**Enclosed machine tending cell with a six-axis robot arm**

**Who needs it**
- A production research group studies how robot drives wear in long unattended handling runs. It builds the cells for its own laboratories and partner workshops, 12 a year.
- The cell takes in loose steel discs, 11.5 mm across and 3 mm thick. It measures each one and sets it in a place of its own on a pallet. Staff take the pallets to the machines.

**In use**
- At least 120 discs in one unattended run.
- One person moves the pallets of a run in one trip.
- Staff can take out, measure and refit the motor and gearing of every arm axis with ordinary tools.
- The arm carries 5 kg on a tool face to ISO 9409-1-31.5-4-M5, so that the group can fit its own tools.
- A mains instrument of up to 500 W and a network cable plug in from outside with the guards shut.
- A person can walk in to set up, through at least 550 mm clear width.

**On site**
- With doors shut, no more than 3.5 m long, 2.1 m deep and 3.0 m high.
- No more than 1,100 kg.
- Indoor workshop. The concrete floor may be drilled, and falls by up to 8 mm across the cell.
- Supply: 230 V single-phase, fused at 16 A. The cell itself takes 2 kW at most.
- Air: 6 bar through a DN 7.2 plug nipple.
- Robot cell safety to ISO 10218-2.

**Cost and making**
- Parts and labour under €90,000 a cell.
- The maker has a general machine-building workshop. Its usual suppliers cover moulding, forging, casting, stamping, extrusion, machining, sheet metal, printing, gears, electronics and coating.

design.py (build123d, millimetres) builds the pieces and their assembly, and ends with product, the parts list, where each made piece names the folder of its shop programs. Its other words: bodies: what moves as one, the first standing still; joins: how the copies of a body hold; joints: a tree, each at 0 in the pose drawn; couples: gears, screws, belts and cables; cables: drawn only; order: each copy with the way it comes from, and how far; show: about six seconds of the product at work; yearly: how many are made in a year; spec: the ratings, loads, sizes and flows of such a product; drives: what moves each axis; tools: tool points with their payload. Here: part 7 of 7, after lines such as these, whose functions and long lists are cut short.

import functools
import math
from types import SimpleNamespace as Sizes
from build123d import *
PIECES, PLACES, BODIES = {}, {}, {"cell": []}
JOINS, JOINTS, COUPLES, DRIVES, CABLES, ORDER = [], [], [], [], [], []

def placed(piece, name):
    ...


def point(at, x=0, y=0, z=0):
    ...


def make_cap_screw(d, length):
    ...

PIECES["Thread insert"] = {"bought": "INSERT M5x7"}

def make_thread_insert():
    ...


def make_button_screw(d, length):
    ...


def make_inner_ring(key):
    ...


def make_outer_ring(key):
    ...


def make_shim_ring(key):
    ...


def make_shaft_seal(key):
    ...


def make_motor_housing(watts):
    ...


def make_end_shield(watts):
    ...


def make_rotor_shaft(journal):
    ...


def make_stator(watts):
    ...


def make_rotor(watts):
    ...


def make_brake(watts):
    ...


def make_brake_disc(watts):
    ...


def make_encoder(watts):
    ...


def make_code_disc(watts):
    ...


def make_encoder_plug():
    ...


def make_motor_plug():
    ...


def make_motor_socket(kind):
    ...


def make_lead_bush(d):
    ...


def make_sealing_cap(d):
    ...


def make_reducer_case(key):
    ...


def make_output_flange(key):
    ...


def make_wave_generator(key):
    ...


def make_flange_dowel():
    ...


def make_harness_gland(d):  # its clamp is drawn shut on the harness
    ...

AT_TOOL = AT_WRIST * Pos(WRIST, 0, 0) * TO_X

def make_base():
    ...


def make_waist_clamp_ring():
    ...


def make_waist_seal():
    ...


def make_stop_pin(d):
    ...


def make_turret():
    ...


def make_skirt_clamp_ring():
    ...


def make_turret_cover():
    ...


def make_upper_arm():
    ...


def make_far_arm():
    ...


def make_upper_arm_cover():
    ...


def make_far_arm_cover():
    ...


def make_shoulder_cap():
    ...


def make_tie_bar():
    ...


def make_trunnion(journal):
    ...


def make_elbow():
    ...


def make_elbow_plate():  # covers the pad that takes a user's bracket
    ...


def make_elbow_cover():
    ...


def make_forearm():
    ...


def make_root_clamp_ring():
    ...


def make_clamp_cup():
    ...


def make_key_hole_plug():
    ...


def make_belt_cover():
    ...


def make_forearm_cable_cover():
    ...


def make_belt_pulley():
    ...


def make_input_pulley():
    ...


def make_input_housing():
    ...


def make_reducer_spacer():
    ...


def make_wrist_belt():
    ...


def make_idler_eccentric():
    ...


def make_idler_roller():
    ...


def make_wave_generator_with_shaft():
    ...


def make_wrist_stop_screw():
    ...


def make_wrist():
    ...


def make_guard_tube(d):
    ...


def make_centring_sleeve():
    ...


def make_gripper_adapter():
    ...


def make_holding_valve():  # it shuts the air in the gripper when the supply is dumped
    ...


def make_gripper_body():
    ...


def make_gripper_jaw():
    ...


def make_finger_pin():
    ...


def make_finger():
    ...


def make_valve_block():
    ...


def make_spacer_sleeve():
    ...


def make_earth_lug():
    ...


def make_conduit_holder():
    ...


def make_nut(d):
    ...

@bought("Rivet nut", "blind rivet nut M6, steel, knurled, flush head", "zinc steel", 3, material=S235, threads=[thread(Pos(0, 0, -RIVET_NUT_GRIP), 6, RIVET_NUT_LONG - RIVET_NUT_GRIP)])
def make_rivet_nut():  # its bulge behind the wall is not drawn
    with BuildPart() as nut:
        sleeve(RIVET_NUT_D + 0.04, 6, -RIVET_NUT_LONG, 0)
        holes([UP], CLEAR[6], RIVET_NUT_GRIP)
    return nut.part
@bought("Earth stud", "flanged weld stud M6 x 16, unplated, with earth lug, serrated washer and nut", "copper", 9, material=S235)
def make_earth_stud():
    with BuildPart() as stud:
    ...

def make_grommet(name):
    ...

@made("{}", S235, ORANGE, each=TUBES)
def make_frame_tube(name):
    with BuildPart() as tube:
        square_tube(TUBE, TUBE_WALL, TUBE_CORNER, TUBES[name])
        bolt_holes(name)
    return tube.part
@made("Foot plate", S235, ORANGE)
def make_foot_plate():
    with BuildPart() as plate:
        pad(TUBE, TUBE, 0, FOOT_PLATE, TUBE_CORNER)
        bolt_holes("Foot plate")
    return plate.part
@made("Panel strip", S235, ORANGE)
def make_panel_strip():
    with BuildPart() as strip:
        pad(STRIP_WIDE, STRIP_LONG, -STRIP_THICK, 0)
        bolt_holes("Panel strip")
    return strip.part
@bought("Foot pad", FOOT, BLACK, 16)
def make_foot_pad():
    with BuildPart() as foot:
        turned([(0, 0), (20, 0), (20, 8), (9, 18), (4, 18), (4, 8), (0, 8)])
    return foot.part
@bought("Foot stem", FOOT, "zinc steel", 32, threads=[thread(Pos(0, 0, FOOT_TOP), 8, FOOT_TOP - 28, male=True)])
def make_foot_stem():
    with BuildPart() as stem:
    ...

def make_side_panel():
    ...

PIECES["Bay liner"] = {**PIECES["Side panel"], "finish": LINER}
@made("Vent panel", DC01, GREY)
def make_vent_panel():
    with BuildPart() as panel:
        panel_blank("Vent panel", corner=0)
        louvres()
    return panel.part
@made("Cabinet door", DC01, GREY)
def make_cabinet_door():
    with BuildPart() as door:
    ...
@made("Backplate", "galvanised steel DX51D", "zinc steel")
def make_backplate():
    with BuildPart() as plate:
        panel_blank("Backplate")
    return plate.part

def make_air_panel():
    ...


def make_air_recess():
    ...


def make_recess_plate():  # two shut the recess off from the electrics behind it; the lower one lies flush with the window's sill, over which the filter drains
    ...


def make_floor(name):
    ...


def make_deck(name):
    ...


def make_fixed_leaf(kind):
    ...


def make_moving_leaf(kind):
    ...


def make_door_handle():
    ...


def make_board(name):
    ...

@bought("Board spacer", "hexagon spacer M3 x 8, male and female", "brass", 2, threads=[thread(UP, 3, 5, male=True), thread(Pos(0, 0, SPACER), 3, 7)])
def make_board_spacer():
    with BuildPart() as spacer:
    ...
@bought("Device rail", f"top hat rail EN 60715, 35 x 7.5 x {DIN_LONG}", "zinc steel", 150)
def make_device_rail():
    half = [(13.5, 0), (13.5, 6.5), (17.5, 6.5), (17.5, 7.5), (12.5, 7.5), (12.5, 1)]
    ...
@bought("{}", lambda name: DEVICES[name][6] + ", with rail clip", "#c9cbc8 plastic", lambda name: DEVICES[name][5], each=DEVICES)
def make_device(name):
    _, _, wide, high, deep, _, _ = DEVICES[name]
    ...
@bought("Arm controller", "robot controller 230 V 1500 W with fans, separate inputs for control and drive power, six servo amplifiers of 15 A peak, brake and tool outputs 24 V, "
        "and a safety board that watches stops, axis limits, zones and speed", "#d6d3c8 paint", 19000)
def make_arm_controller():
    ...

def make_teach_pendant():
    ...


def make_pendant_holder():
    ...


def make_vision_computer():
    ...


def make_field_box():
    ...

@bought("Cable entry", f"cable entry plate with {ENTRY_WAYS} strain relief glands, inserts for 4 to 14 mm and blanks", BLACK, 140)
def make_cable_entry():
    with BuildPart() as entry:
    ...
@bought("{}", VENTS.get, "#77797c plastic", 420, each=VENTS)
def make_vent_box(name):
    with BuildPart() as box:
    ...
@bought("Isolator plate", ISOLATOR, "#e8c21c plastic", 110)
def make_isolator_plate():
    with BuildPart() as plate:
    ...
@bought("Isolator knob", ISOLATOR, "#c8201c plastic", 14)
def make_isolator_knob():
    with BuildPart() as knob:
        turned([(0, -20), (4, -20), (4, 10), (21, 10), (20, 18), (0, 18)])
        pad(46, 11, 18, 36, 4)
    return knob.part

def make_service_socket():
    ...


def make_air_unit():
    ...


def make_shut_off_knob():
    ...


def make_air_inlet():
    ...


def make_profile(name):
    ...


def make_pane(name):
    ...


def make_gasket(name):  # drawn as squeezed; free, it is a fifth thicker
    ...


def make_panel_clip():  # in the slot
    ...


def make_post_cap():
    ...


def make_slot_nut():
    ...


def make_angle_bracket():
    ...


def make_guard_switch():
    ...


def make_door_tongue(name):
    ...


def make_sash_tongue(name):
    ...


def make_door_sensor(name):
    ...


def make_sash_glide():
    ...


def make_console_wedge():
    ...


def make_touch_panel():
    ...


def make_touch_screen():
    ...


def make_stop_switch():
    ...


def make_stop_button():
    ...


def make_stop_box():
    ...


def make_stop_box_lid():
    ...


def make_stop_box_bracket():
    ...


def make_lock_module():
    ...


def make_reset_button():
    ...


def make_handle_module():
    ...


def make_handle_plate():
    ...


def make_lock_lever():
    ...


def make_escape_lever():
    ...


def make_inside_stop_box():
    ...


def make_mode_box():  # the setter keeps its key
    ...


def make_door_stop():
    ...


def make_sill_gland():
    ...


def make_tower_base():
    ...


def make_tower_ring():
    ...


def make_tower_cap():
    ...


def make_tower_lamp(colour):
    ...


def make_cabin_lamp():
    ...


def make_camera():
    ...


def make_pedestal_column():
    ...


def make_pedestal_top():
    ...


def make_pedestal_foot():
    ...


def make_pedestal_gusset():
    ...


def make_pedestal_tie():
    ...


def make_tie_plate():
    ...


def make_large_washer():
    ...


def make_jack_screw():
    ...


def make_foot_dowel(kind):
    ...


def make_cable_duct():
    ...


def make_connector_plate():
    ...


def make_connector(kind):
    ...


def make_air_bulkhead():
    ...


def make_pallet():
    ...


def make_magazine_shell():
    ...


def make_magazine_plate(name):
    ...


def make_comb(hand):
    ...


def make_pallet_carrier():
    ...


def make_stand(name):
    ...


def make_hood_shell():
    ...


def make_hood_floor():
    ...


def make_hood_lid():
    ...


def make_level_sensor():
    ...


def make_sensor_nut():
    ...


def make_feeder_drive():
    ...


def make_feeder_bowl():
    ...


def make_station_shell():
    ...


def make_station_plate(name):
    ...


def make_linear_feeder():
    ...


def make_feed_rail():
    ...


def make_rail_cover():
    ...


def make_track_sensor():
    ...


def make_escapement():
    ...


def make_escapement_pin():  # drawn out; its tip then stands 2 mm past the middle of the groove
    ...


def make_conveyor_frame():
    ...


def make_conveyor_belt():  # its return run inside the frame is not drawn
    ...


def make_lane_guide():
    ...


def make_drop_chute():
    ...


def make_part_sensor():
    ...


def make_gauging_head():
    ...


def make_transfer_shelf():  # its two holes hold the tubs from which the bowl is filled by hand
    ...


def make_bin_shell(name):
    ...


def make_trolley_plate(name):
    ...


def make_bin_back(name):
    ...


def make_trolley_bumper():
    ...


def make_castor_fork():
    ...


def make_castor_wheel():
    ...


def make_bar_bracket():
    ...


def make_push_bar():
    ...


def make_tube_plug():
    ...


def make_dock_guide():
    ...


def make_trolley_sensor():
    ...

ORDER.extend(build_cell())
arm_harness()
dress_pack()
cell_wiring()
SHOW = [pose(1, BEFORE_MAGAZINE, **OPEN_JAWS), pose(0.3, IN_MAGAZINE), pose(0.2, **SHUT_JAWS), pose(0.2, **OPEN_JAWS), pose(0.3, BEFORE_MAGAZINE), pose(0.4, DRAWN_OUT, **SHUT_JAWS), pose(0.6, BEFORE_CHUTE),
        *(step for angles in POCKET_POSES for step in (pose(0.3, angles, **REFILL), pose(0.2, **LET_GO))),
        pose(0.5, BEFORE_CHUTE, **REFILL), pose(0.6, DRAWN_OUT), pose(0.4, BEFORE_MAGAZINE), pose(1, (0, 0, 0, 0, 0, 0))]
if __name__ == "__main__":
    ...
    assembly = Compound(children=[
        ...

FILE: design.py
        *placed(make_service_socket(), "Service socket"),  # Service socket
        *placed(make_fixed_leaf("Cabinet"), "Cabinet hinge, fixed leaf"),  # Cabinet hinge, fixed leaf
        *placed(make_moving_leaf("Cabinet"), "Cabinet hinge, moving leaf"),  # Cabinet hinge, moving leaf
        *placed(make_nut(6), "Nut M6"),  # Nut M6
        *placed(make_dock_guide(), "Dock guide"),  # Dock guide
        *placed(make_large_washer(), "Large washer"),  # Large washer
        *placed(make_cap_screw(6, 25), "Cap screw M6x25"),  # Cap screw M6x25
        *placed(make_trolley_sensor(), "Trolley sensor"),  # Trolley sensor
        *placed(make_cap_screw(8, 25), "Cap screw M8x25"),  # Cap screw M8x25
        *placed(make_floor("Bay floor"), "Bay floor"),  # Bay floor
        *placed(make_side_panel(), "Bay liner"),  # Bay liner
        *placed(make_floor("Service floor"), "Service floor"),  # Service floor
        *placed(make_vision_computer(), "Vision computer"),  # Vision computer
        *placed(make_field_box(), "Field box"),  # Field box
        *placed(make_air_panel(), "Air panel"),  # Air panel
        *placed(make_air_recess(), "Air recess"),  # Air recess
        *placed(make_recess_plate(), "Recess plate"),  # Recess plate
        *placed(make_air_unit(), "Air unit"),  # Air unit
        *placed(make_shut_off_knob(), "Shut-off knob"),  # Shut-off knob
        *placed(make_air_inlet(), "Air inlet"),  # Air inlet
        *placed(make_grommet("Grommet 12x2"), "Grommet 12x2"),  # Grommet 12x2
        *placed(make_deck("Cabinet deck"), "Cabinet deck"),  # Cabinet deck
        *placed(make_deck("Magazine deck"), "Magazine deck"),  # Magazine deck
        *placed(make_deck("Conveyor deck"), "Conveyor deck"),  # Conveyor deck
        *placed(make_deck("Station deck"), "Station deck"),  # Station deck
        *placed(make_deck("Feeder deck"), "Feeder deck"),  # Feeder deck
        *placed(make_grommet("Grommet 40x20"), "Grommet 40x20"),  # Grommet 40x20
        *placed(make_pedestal_foot(), "Pedestal foot"),  # Pedestal foot
        *placed(make_pedestal_column(), "Pedestal column"),  # Pedestal column
        *placed(make_pedestal_top(), "Pedestal top"),  # Pedestal top
        *placed(make_pedestal_gusset(), "Pedestal gusset"),  # Pedestal gusset
        *placed(make_tie_plate(), "Tie plate"),  # Tie plate
        *placed(make_pedestal_tie(), "Pedestal tie"),  # Pedestal tie
        *placed(make_cable_duct(), "Cable duct"),  # Cable duct
        *placed(make_foot_dowel("Round"), "Round foot dowel"),  # Round foot dowel
        *placed(make_foot_dowel("Diamond"), "Diamond foot dowel"),  # Diamond foot dowel
        *placed(make_nut(12), "Nut M12"),  # Nut M12
        *placed(make_jack_screw(), "Jack screw"),  # Jack screw
        *placed(make_base(), "Base"),  # Base
        *placed(make_turret(), "Turret"),  # Turret
        *placed(make_upper_arm(), "Upper arm"),  # Upper arm
        *placed(make_far_arm(), "Far arm"),  # Far arm
        *placed(make_elbow(), "Elbow"),  # Elbow
        *placed(make_forearm(), "Forearm"),  # Forearm
        *placed(make_wrist(), "Wrist"),  # Wrist
        *placed(make_reducer_case("25x80"), "Reducer case 25x80"),  # Reducer case 25x80
        *placed(make_output_flange("25x80"), "Output flange 25x80"),  # Output flange 25x80
        *placed(make_wave_generator("25x80"), "Wave generator 25x80"),  # Wave generator 25x80
        *placed(make_motor_housing(400), "Motor housing 400 W"),  # Motor housing 400 W
        *placed(make_stator(400), "Stator 400 W"),  # Stator 400 W
        *placed(make_end_shield(400), "End shield 400 W"),  # End shield 400 W
        *placed(make_brake(400), "Brake 400 W"),  # Brake 400 W
        *placed(make_encoder(400), "Encoder 400 W"),  # Encoder 400 W
        *placed(make_rotor(400), "Rotor 400 W"),  # Rotor 400 W
        *placed(make_brake_disc(400), "Brake disc 400 W"),  # Brake disc 400 W
        *placed(make_code_disc(400), "Code disc 400 W"),  # Code disc 400 W
        *placed(make_rotor_shaft(25), "Rotor shaft 25 mm"),  # Rotor shaft 25 mm
        *placed(make_lead_bush(7), "Lead bush 7 mm"),  # Lead bush 7 mm
        *placed(make_encoder_plug(), "Encoder plug"),  # Encoder plug
        *placed(make_inner_ring("6805"), "Bearing 6805 inner ring"),  # Bearing 6805 inner ring
        *placed(make_outer_ring("6805"), "Bearing 6805 outer ring"),  # Bearing 6805 outer ring
        *placed(make_motor_socket("Straight"), "Straight motor socket"),  # Straight motor socket
        *placed(make_motor_plug(), "Motor plug"),  # Motor plug
        *placed(make_shaft_seal("25x32"), "Shaft seal 25x32"),  # Shaft seal 25x32
        *placed(make_earth_lug(), "Earth lug"),  # Earth lug
        *placed(make_cap_screw(3, 45), "Cap screw M3x45"),  # Cap screw M3x45
        *placed(make_harness_gland(18), "Harness gland 18 mm"),  # Harness gland 18 mm
        *placed(make_cap_screw(3, 10), "Cap screw M3x10"),  # Cap screw M3x10
        *placed(make_shaft_seal("18x24"), "Shaft seal 18x24"),  # Shaft seal 18x24
        *placed(make_cap_screw(5, 30), "Cap screw M5x30"),  # Cap screw M5x30
        *placed(make_guard_tube(18), "Guard tube 18 mm"),  # Guard tube 18 mm
        *placed(make_waist_seal(), "Waist seal"),  # Waist seal
        *placed(make_waist_clamp_ring(), "Waist clamp ring"),  # Waist clamp ring
        *placed(make_shim_ring("141x146"), "Shim ring 141x146"),  # Shim ring 141x146
        *placed(make_flange_dowel(), "Flange dowel"),  # Flange dowel
        *placed(make_inner_ring("13008"), "Bearing 13008 inner ring"),  # Bearing 13008 inner ring
        *placed(make_outer_ring("13008"), "Bearing 13008 outer ring"),  # Bearing 13008 outer ring
        *placed(make_skirt_clamp_ring(), "Skirt clamp ring"),  # Skirt clamp ring
        *placed(make_stop_pin(12), "Stop pin M12"),  # Stop pin M12
        *placed(make_cap_screw(5, 45), "Cap screw M5x45"),  # Cap screw M5x45
        *placed(make_sealing_cap(14), "Sealing cap 14 mm"),  # Sealing cap 14 mm
        *placed(make_cap_screw(8, 30), "Cap screw M8x30"),  # Cap screw M8x30
        *placed(make_trunnion(40), "Trunnion 40 mm"),  # Trunnion 40 mm
        *placed(make_reducer_case("32x80"), "Reducer case 32x80"),  # Reducer case 32x80
        *placed(make_output_flange("32x80"), "Output flange 32x80"),  # Output flange 32x80
        *placed(make_wave_generator("32x80"), "Wave generator 32x80"),  # Wave generator 32x80
        *placed(make_motor_housing(750), "Motor housing 750 W"),  # Motor housing 750 W
        *placed(make_stator(750), "Stator 750 W"),  # Stator 750 W
        *placed(make_end_shield(750), "End shield 750 W"),  # End shield 750 W
        *placed(make_brake(750), "Brake 750 W"),  # Brake 750 W
        *placed(make_encoder(750), "Encoder 750 W"),  # Encoder 750 W
        *placed(make_rotor(750), "Rotor 750 W"),  # Rotor 750 W
        *placed(make_brake_disc(750), "Brake disc 750 W"),  # Brake disc 750 W
        *placed(make_code_disc(750), "Code disc 750 W"),  # Code disc 750 W
        *placed(make_motor_socket("Angled"), "Angled motor socket"),  # Angled motor socket
        *placed(make_sealing_cap(20), "Sealing cap 20 mm"),  # Sealing cap 20 mm
        *placed(make_cap_screw(6, 30), "Cap screw M6x30"),  # Cap screw M6x30
        *placed(make_sealing_cap(18.1), "Sealing cap 18.1 mm"),  # Sealing cap 18.1 mm
        *placed(make_reducer_case("17x80"), "Reducer case 17x80"),  # Reducer case 17x80
        *placed(make_output_flange("17x80"), "Output flange 17x80"),  # Output flange 17x80
        *placed(make_wave_generator("17x80"), "Wave generator 17x80"),  # Wave generator 17x80
        *placed(make_motor_housing(100), "Motor housing 100 W"),  # Motor housing 100 W
        *placed(make_stator(100), "Stator 100 W"),  # Stator 100 W
        *placed(make_end_shield(100), "End shield 100 W"),  # End shield 100 W
        *placed(make_brake(100), "Brake 100 W"),  # Brake 100 W
        *placed(make_encoder(100), "Encoder 100 W"),  # Encoder 100 W
        *placed(make_rotor(100), "Rotor 100 W"),  # Rotor 100 W
        *placed(make_brake_disc(100), "Brake disc 100 W"),  # Brake disc 100 W
        *placed(make_code_disc(100), "Code disc 100 W"),  # Code disc 100 W
        *placed(make_rotor_shaft(15), "Rotor shaft 15 mm"),  # Rotor shaft 15 mm
        *placed(make_lead_bush(4.5), "Lead bush 4.5 mm"),  # Lead bush 4.5 mm
        *placed(make_inner_ring("6802"), "Bearing 6802 inner ring"),  # Bearing 6802 inner ring
        *placed(make_outer_ring("6802"), "Bearing 6802 outer ring"),  # Bearing 6802 outer ring
        *placed(make_shaft_seal("15x21"), "Shaft seal 15x21"),  # Shaft seal 15x21
        *placed(make_cap_screw(2.5, 30), "Cap screw M2.5x30"),  # Cap screw M2.5x30
        *placed(make_harness_gland(10), "Harness gland 10 mm"),  # Harness gland 10 mm
        *placed(make_shaft_seal("10x14"), "Shaft seal 10x14"),  # Shaft seal 10x14
        *placed(make_guard_tube(10), "Guard tube 10 mm"),  # Guard tube 10 mm
        *placed(make_inner_ring("6908"), "Bearing 6908 inner ring"),  # Bearing 6908 inner ring
        *placed(make_outer_ring("6908"), "Bearing 6908 outer ring"),  # Bearing 6908 outer ring
        *placed(make_stop_pin(10), "Stop pin M10"),  # Stop pin M10
        *placed(make_stop_pin(8), "Stop pin M8"),  # Stop pin M8
        *placed(make_cap_screw(6, 20), "Cap screw M6x20"),  # Cap screw M6x20
        *placed(make_tie_bar(), "Tie bar"),  # Tie bar
        *placed(make_cap_screw(4, 12), "Cap screw M4x12"),  # Cap screw M4x12
        *placed(make_belt_pulley(), "Belt pulley"),  # Belt pulley
        *placed(make_input_pulley(), "Input pulley"),  # Input pulley
        *placed(make_wave_generator_with_shaft(), "Wave generator with shaft"),  # Wave generator with shaft
        *placed(make_input_housing(), "Input housing"),  # Input housing
        *placed(make_trunnion(35), "Trunnion 35 mm"),  # Trunnion 35 mm
        *placed(make_wrist_belt(), "Wrist belt"),  # Wrist belt
        *placed(make_idler_eccentric(), "Idler eccentric"),  # Idler eccentric
        *placed(make_idler_roller(), "Idler roller"),  # Idler roller
        *placed(make_key_hole_plug(), "Key hole plug"),  # Key hole plug
        *placed(make_shaft_seal("17x23"), "Shaft seal 17x23"),  # Shaft seal 17x23
        *placed(make_reducer_case("17x50"), "Reducer case 17x50"),  # Reducer case 17x50
        *placed(make_output_flange("17x50"), "Output flange 17x50"),  # Output flange 17x50
        *placed(make_wave_generator("17x50"), "Wave generator 17x50"),  # Wave generator 17x50
        *placed(make_sealing_cap(11.5), "Sealing cap 11.5 mm"),  # Sealing cap 11.5 mm
        *placed(make_sealing_cap(10.1), "Sealing cap 10.1 mm"),  # Sealing cap 10.1 mm
        *placed(make_shim_ring("80x83.5"), "Shim ring 80x83.5"),  # Shim ring 80x83.5
        *placed(make_clamp_cup(), "Clamp cup"),  # Clamp cup
        *placed(make_inner_ring("8005"), "Bearing 8005 inner ring"),  # Bearing 8005 inner ring
        *placed(make_outer_ring("8005"), "Bearing 8005 outer ring"),  # Bearing 8005 outer ring
        *placed(make_root_clamp_ring(), "Root clamp ring"),  # Root clamp ring
        *placed(make_cap_screw(4, 30), "Cap screw M4x30"),  # Cap screw M4x30
        *placed(make_cap_screw(5, 16), "Cap screw M5x16"),  # Cap screw M5x16
        *placed(make_cap_screw(8, 8), "Cap screw M8x8"),  # Cap screw M8x8
        *placed(make_reducer_spacer(), "Reducer spacer"),  # Reducer spacer
        *placed(make_button_screw(4, 25), "Button screw M4x25"),  # Button screw M4x25
        *placed(make_inner_ring("6807"), "Bearing 6807 inner ring"),  # Bearing 6807 inner ring
        *placed(make_outer_ring("6807"), "Bearing 6807 outer ring"),  # Bearing 6807 outer ring
        *placed(make_wrist_stop_screw(), "Wrist stop screw"),  # Wrist stop screw
        *placed(make_turret_cover(), "Turret cover"),  # Turret cover
        *placed(make_shoulder_cap(), "Shoulder cap"),  # Shoulder cap
        *placed(make_upper_arm_cover(), "Upper arm cover"),  # Upper arm cover
        *placed(make_far_arm_cover(), "Far arm cover"),  # Far arm cover
        *placed(make_spacer_sleeve(), "Spacer sleeve"),  # Spacer sleeve
        *placed(make_elbow_cover(), "Elbow cover"),  # Elbow cover
        *placed(make_elbow_plate(), "Elbow plate"),  # Elbow plate
        *placed(make_belt_cover(), "Belt cover"),  # Belt cover
        *placed(make_forearm_cable_cover(), "Forearm cable cover"),  # Forearm cable cover
        *placed(make_valve_block(), "Valve block"),  # Valve block
        *placed(make_conduit_holder(), "Conduit holder"),  # Conduit holder
        *placed(make_gripper_adapter(), "Gripper adapter"),  # Gripper adapter
        *placed(make_gripper_body(), "Gripper body"),  # Gripper body
        *placed(make_gripper_jaw(), "Gripper jaw"),  # Gripper jaw
        *placed(make_centring_sleeve(), "Centring sleeve"),  # Centring sleeve
        *placed(make_holding_valve(), "Holding valve"),  # Holding valve
        *placed(make_finger(), "Finger"),  # Finger
        *placed(make_finger_pin(), "Finger pin"),  # Finger pin
        *placed(make_connector_plate(), "Connector plate"),  # Connector plate
        *placed(make_board("Battery board"), "Battery board"),  # Battery board
        *placed(make_connector("Power"), "Power connector"),  # Power connector
        *placed(make_connector("Signal"), "Signal connector"),  # Signal connector
        *placed(make_air_bulkhead(), "Air bulkhead"),  # Air bulkhead
        *placed(make_magazine_shell(), "Magazine shell"),  # Magazine shell
        *placed(make_magazine_plate("Magazine foot"), "Magazine foot"),  # Magazine foot
        *placed(make_magazine_plate("Magazine floor"), "Magazine floor"),  # Magazine floor
        *placed(make_magazine_plate("Magazine top"), "Magazine top"),  # Magazine top
        *placed(make_comb("Left"), "Left comb"),  # Left comb
        *placed(make_comb("Right"), "Right comb"),  # Right comb
        *placed(make_pallet(), "Pallet"),  # Pallet
        *placed(make_stand("Feeder stand"), "Feeder stand"),  # Feeder stand
        *placed(make_hood_shell(), "Hood shell"),  # Hood shell
        *placed(make_hood_floor(), "Hood floor"),  # Hood floor
        *placed(make_hood_lid(), "Hood lid"),  # Hood lid
        *placed(make_feeder_drive(), "Feeder drive"),  # Feeder drive
        *placed(make_feeder_bowl(), "Feeder bowl"),  # Feeder bowl
        *placed(make_level_sensor(), "Level sensor"),  # Level sensor
        *placed(make_grommet("Grommet 24x6"), "Grommet 24x6"),  # Grommet 24x6
        *placed(make_sensor_nut(), "Sensor nut"),  # Sensor nut
        *placed(make_station_shell(), "Station shell"),  # Station shell
        *placed(make_station_plate("Station foot"), "Station foot"),  # Station foot
        *placed(make_station_plate("Station top"), "Station top"),  # Station top
        *placed(make_linear_feeder(), "Linear feeder"),  # Linear feeder
        *placed(make_escapement(), "Escapement"),  # Escapement
        *placed(make_feed_rail(), "Feed rail"),  # Feed rail
        *placed(make_escapement_pin(), "Escapement pin"),  # Escapement pin
        *placed(make_rail_cover(), "Rail cover"),  # Rail cover
        *placed(make_track_sensor(), "Track sensor"),  # Track sensor
        *placed(make_stand("Conveyor stand"), "Conveyor stand"),  # Conveyor stand
        *placed(make_conveyor_frame(), "Conveyor frame"),  # Conveyor frame
        *placed(make_conveyor_belt(), "Conveyor belt"),  # Conveyor belt
        *placed(make_gauging_head(), "Gauging head"),  # Gauging head
        *placed(make_drop_chute(), "Drop chute"),  # Drop chute
        *placed(make_part_sensor(), "Part sensor"),  # Part sensor
        *placed(make_lane_guide(), "Lane guide"),  # Lane guide
        *placed(make_profile("Tower post"), "Tower post"),  # Tower post
        *placed(make_profile("Front corner post"), "Front corner post"),  # Front corner post
        *placed(make_profile("Hinge post"), "Hinge post"),  # Hinge post
        *placed(make_profile("Rear corner post"), "Rear corner post"),  # Rear corner post
        *placed(make_profile("Front sill"), "Front sill"),  # Front sill
        *placed(make_profile("Front band rail"), "Front band rail"),  # Front band rail
        *placed(make_profile("Long top rail"), "Long top rail"),  # Long top rail
        *placed(make_button_screw(8, 20), "Button screw M8x20"),  # Button screw M8x20
        *placed(make_profile("Header post"), "Header post"),  # Header post
        *placed(make_pane("Long header panel"), "Long header panel"),  # Long header panel
        *placed(make_panel_clip(), "Panel clip"),  # Panel clip
        *placed(make_profile("Console post"), "Console post"),  # Console post
        *placed(make_profile("Loading post"), "Loading post"),  # Loading post
        *placed(make_profile("Sash post"), "Sash post"),  # Sash post
        *placed(make_guard_switch(), "Guard switch"),  # Guard switch
        *placed(make_button_screw(6, 30), "Button screw M6x30"),  # Button screw M6x30
        *placed(make_profile("Sash track"), "Sash track"),  # Sash track
        *placed(make_profile("Console rail"), "Console rail"),  # Console rail
        *placed(make_pane("Console panel"), "Console panel"),  # Console panel
        *placed(make_pane("Low console pane"), "Low console pane"),  # Low console pane
        *placed(make_gasket("Gasket 560x130"), "Gasket 560x130"),  # Gasket 560x130
        *placed(make_pane("High console pane"), "High console pane"),  # High console pane
        *placed(make_gasket("Gasket 560x530"), "Gasket 560x530"),  # Gasket 560x530
        *placed(make_console_wedge(), "Console wedge"),  # Console wedge
        *placed(make_touch_panel(), "Touch panel"),  # Touch panel
        *placed(make_touch_screen(), "Touch screen"),  # Touch screen
        *placed(make_thread_insert(), "Thread insert"),  # Thread insert
        *placed(make_pane("Front pane"), "Front pane"),  # Front pane
        *placed(make_gasket("Gasket 560x1010"), "Gasket 560x1010"),  # Gasket 560x1010
        *placed(make_profile("Sash stile"), "Sash stile"),  # Sash stile
        *placed(make_profile("Sash rail"), "Sash rail"),  # Sash rail
        *placed(make_pane("Sash pane"), "Sash pane"),  # Sash pane
        *placed(make_gasket("Gasket 532x934"), "Gasket 532x934"),  # Gasket 532x934
        *placed(make_door_handle(), "Door handle"),  # Door handle
        *placed(make_sash_glide(), "Sash glide"),  # Sash glide
        *placed(make_sash_tongue("Near sash"), "Near sash tongue"),  # Near sash tongue
        *placed(make_sash_tongue("Far sash"), "Far sash tongue"),  # Far sash tongue
        *placed(make_profile("Rear foot rail"), "Rear foot rail"),  # Rear foot rail
        *placed(make_profile("Rear sill"), "Rear sill"),  # Rear sill
        *placed(make_profile("Rear band rail"), "Rear band rail"),  # Rear band rail
        *placed(make_profile("Low post"), "Low post"),  # Low post
        *placed(make_pane("Low rear panel"), "Low rear panel"),  # Low rear panel
        *placed(make_pane("Rear pane"), "Rear pane"),  # Rear pane
        *placed(make_gasket("Gasket 890x1010"), "Gasket 890x1010"),  # Gasket 890x1010
        *placed(make_profile("Window post"), "Window post"),  # Window post
        *placed(make_pane("Wide rear pane"), "Wide rear pane"),  # Wide rear pane
        *placed(make_gasket("Gasket 1060x1010"), "Gasket 1060x1010"),  # Gasket 1060x1010
        *placed(make_profile("Door end band rail"), "Door end band rail"),  # Door end band rail
        *placed(make_profile("End top rail"), "End top rail"),  # End top rail
        *placed(make_profile("Threshold"), "Threshold"),  # Threshold
        *placed(make_profile("Lock post"), "Lock post"),  # Lock post
        *placed(make_profile("Door end sill"), "Door end sill"),  # Door end sill
        *placed(make_pane("Low end panel"), "Low end panel"),  # Low end panel
        *placed(make_pane("End pane"), "End pane"),  # End pane
        *placed(make_gasket("Gasket 925x1010"), "Gasket 925x1010"),  # Gasket 925x1010
        *placed(make_pane("End header panel"), "End header panel"),  # End header panel
        *placed(make_slot_nut(), "Slot nut"),  # Slot nut
        *placed(make_sill_gland(), "Sill gland"),  # Sill gland
        *placed(make_profile("Far end sill"), "Far end sill"),  # Far end sill
        *placed(make_profile("Far end band rail"), "Far end band rail"),  # Far end band rail
        *placed(make_profile("Far end foot rail"), "Far end foot rail"),  # Far end foot rail
        *placed(make_profile("Hatch post"), "Hatch post"),  # Hatch post
        *placed(make_profile("Hatch hinge post"), "Hatch hinge post"),  # Hatch hinge post
        *placed(make_profile("Hatch sill"), "Hatch sill"),  # Hatch sill
        *placed(make_profile("Hatch head"), "Hatch head"),  # Hatch head
        *placed(make_pane("Low hatch pane"), "Low hatch pane"),  # Low hatch pane
        *placed(make_gasket("Gasket 425x235"), "Gasket 425x235"),  # Gasket 425x235
        *placed(make_pane("High hatch pane"), "High hatch pane"),  # High hatch pane
        *placed(make_gasket("Gasket 425x380"), "Gasket 425x380"),  # Gasket 425x380
        *placed(make_pane("Feeder pane"), "Feeder pane"),  # Feeder pane
        *placed(make_gasket("Gasket 615x1010"), "Gasket 615x1010"),  # Gasket 615x1010
        *placed(make_pane("Corner pane"), "Corner pane"),  # Corner pane
        *placed(make_gasket("Gasket 500x1010"), "Gasket 500x1010"),  # Gasket 500x1010
        *placed(make_pane("Low far panel"), "Low far panel"),  # Low far panel
        *placed(make_angle_bracket(), "Angle bracket"),  # Angle bracket
        *placed(make_post_cap(), "Post cap"),  # Post cap
        *placed(make_stop_box(), "Stop box"),  # Stop box
        *placed(make_stop_box_lid(), "Stop box lid"),  # Stop box lid
        *placed(make_stop_box_bracket(), "Stop box bracket"),  # Stop box bracket
        *placed(make_profile("Roof brace"), "Roof brace"),  # Roof brace
        *placed(make_cabin_lamp(), "Cabin lamp"),  # Cabin lamp
        *placed(make_camera(), "Camera"),  # Camera
        *placed(make_tower_base(), "Tower base"),  # Tower base
        *placed(make_tower_ring(), "Tower ring"),  # Tower ring
        *placed(make_tower_lamp("Blue"), "Blue tower lamp"),  # Blue tower lamp
        *placed(make_tower_lamp("Green"), "Green tower lamp"),  # Green tower lamp
        *placed(make_tower_lamp("Amber"), "Amber tower lamp"),  # Amber tower lamp
        *placed(make_tower_lamp("Red"), "Red tower lamp"),  # Red tower lamp
        *placed(make_tower_cap(), "Tower cap"),  # Tower cap
        *placed(make_profile("Loading near jamb"), "Loading near jamb"),  # Loading near jamb
        *placed(make_profile("Loading far jamb"), "Loading far jamb"),  # Loading far jamb
        *placed(make_profile("Loading head"), "Loading head"),  # Loading head
        *placed(make_cap_screw(6, 50), "Cap screw M6x50"),  # Cap screw M6x50
        *placed(make_profile("Loading door closing stile"), "Loading door closing stile"),  # Loading door closing stile
        *placed(make_profile("Loading door hinge stile"), "Loading door hinge stile"),  # Loading door hinge stile
        *placed(make_profile("Loading door rail"), "Loading door rail"),  # Loading door rail
        *placed(make_pane("Loading door pane"), "Loading door pane"),  # Loading door pane
        *placed(make_gasket("Gasket 432x964"), "Gasket 432x964"),  # Gasket 432x964
        *placed(make_cap_screw(6, 40), "Cap screw M6x40"),  # Cap screw M6x40
        *placed(make_door_tongue("Loading door"), "Loading door tongue"),  # Loading door tongue
        *placed(make_fixed_leaf("Door"), "Door hinge, fixed leaf"),  # Door hinge, fixed leaf
        *placed(make_moving_leaf("Door"), "Door hinge, moving leaf"),  # Door hinge, moving leaf
        *placed(make_profile("Access door closing stile"), "Access door closing stile"),  # Access door closing stile
        *placed(make_profile("Access door hinge stile"), "Access door hinge stile"),  # Access door hinge stile
        *placed(make_profile("Access door rail"), "Access door rail"),  # Access door rail
        *placed(make_pane("Access door panel"), "Access door panel"),  # Access door panel
        *placed(make_pane("Access door pane"), "Access door pane"),  # Access door pane
        *placed(make_gasket("Gasket 567x966"), "Gasket 567x966"),  # Gasket 567x966
        *placed(make_lock_module(), "Lock module"),  # Lock module
        *placed(make_handle_module(), "Handle module"),  # Handle module
        *placed(make_handle_plate(), "Handle plate"),  # Handle plate
        *placed(make_lock_lever(), "Lock lever"),  # Lock lever
        *placed(make_door_stop(), "Door stop"),  # Door stop
        *placed(make_escape_lever(), "Escape lever"),  # Escape lever
        *placed(make_reset_button(), "Reset button"),  # Reset button
        *placed(make_door_sensor("Door switch"), "Door switch"),  # Door switch
        *placed(make_door_sensor("Door magnet"), "Door magnet"),  # Door magnet
        *placed(make_stop_switch(), "Stop switch"),  # Stop switch
        *placed(make_stop_button(), "Stop button"),  # Stop button
        *placed(make_profile("Hatch closing stile"), "Hatch closing stile"),  # Hatch closing stile
        *placed(make_profile("Hatch hinge stile"), "Hatch hinge stile"),  # Hatch hinge stile
        *placed(make_profile("Hatch rail"), "Hatch rail"),  # Hatch rail
        *placed(make_pane("Hatch pane"), "Hatch pane"),  # Hatch pane
        *placed(make_gasket("Gasket 337x227"), "Gasket 337x227"),  # Gasket 337x227
        *placed(make_door_tongue("Hatch"), "Hatch tongue"),  # Hatch tongue
        *placed(make_mode_box(), "Mode box"),  # Mode box
        *placed(make_inside_stop_box(), "Inside stop box"),  # Inside stop box
        *placed(make_pendant_holder(), "Pendant holder"),  # Pendant holder
        *placed(make_teach_pendant(), "Teach pendant"),  # Teach pendant
        *placed(make_pallet_carrier(), "Pallet carrier"),  # Pallet carrier
        *placed(make_profile("Pallet ledge"), "Pallet ledge"),  # Pallet ledge
        *placed(make_profile("Shelf leg"), "Shelf leg"),  # Shelf leg
        *placed(make_transfer_shelf(), "Transfer shelf"),  # Transfer shelf
        *placed(make_bin_shell("Low bin"), "Low bin shell"),  # Low bin shell
        *placed(make_bin_shell("High bin"), "High bin shell"),  # High bin shell
        *placed(make_trolley_plate("Trolley plate"), "Trolley plate"),  # Trolley plate
        *placed(make_trolley_bumper(), "Trolley bumper"),  # Trolley bumper
        *placed(make_trolley_plate("Bin floor"), "Bin floor"),  # Bin floor
        *placed(make_bin_back("Low bin lip"), "Low bin lip"),  # Low bin lip
        *placed(make_bin_back("High bin back"), "High bin back"),  # High bin back
        *placed(make_cap_screw(10, 35), "Cap screw M10x35"),  # Cap screw M10x35
        *placed(make_nut(10), "Nut M10"),  # Nut M10
        *placed(make_castor_fork(), "Castor fork"),  # Castor fork
        *placed(make_castor_wheel(), "Castor wheel"),  # Castor wheel
        *placed(make_profile("Trolley upright"), "Trolley upright"),  # Trolley upright
        *placed(make_bar_bracket(), "Bar bracket"),  # Bar bracket
        *placed(make_push_bar(), "Push bar"),  # Push bar
        *placed(make_tube_plug(), "Tube plug"),  # Tube plug
    ])

product = {
    "name": "Enclosed machine tending cell with a six-axis robot arm",
    "yearly": 12,
    "pieces": {name: PIECES[name] for name in PLACES},
    "bodies": BODIES,
    "joins": JOINS,
    "joints": JOINTS,
    "couples": COUPLES,
    "drives": DRIVES,
    "tools": [{"on": "Output flange 17x50-1", "at": point(AT_TOOL), "payload_kg": 5}],
    # 230 V, 8 A, from the mains cord: terminal block, isolator, 13 A breaker; from there through the socket breaker to the service socket, and through the filter to
    #   the power supply, the arm controller's control input and both contactors. Behind the contactors lie its drive input and, by a floor cable, the field box's two feeders.
    # Earth, from the terminal block: a wire to a stud on the cabinet's frame, its door and the pedestal, and from there to the arm's base; a core in each 230 V cable; from the
    #   field box to its frame. In the arm a core runs in power cable, trunk and each lead to a lug under a screw of its own on each motor, and to one on the upper arm; each motor's
    #   flange lies bare on its link's bare seat.
    # 200 V three-phase, 15 A peak and 2 A mean for J2, less for the others, from the controller's six amplifiers: power cable, power trunk, a lead to each motor's plug.
    # 24 V, 1.5 A, from the controller's brake outputs: in the same leads, to each brake. The pendant releases them one by one, with the guards open too.
    # 5 V, 0.6 A, from the controller, and on a core of its own 3.6 V, 0.2 mA, from the battery board: signal cable, signal trunk, a lead to each encoder's plug.
    # 24 V, 0.2 A, from the controller's tool outputs: signal cable and trunk, then through the conduit to the arm's valves and jaw sensors.
    # 24 V, 8.3 A at most, from the 10 A power supply through the fuse block, each load on a channel of its own:
    #   1.9 A, set to 3: logic controller with lamps, trolley sensor, tower board and tower. 1.9 A, set to 3: safety relay with the five guard locks and both contactors' coils.
    #   0.9 A, set to 2: network switch with touch panel and camera. 0.25 A, set to 1: fans.
    #   2.2 A, set to 4: by a floor cable the field box, and from it the computer, gauging head, level sensor, track sensor and part sensor.
    #   1.2 A, set to 2: through the third poles of both contactors and a floor cable of its own, the field box's outputs to conveyor, escapement and dump valve.
    # Ethernet, from the switch: logic controller, arm controller, field box, computer, touch panel, camera and two service sockets.
    # The three stop buttons, the access door's lock and switch and the four guard locks each have two channels to the safety relay; the mode key, outside on the rear wall, and the pendant's button and enabling switch
    #   have them to the controller's safety board, which is wired to the relay. At a stop the controller brakes the arm on its motors; 0.5 s later the relay opens both
    #   contactors, which cuts drives, feeders and conveyor, lets the brakes fall in and dumps the air. Spring and holding valve keep the gripper shut. Only then are the guards
    #   unlocked; the reset button on the lock, outside, restarts. With the key at set-up, the enabling switch stands in for the guards, at 250 mm/s at most.
    # The safety board keeps arm, gripper and pallet 100 mm from every pane, caps their speed near the panes to suit the measured stopping distance, and brakes each axis before its stop.
    # Air, 6 bar, from the inlet through the service unit: to the escapement, and through base, waist, shoulder and conduit to the valve block and the gripper. It runs only in hoses
    "cables": CABLES,
    "order": ORDER,
    "show": SHOW,
    "spec": {"grams": 1000000, "volts": 230, "watts": 2000},
}
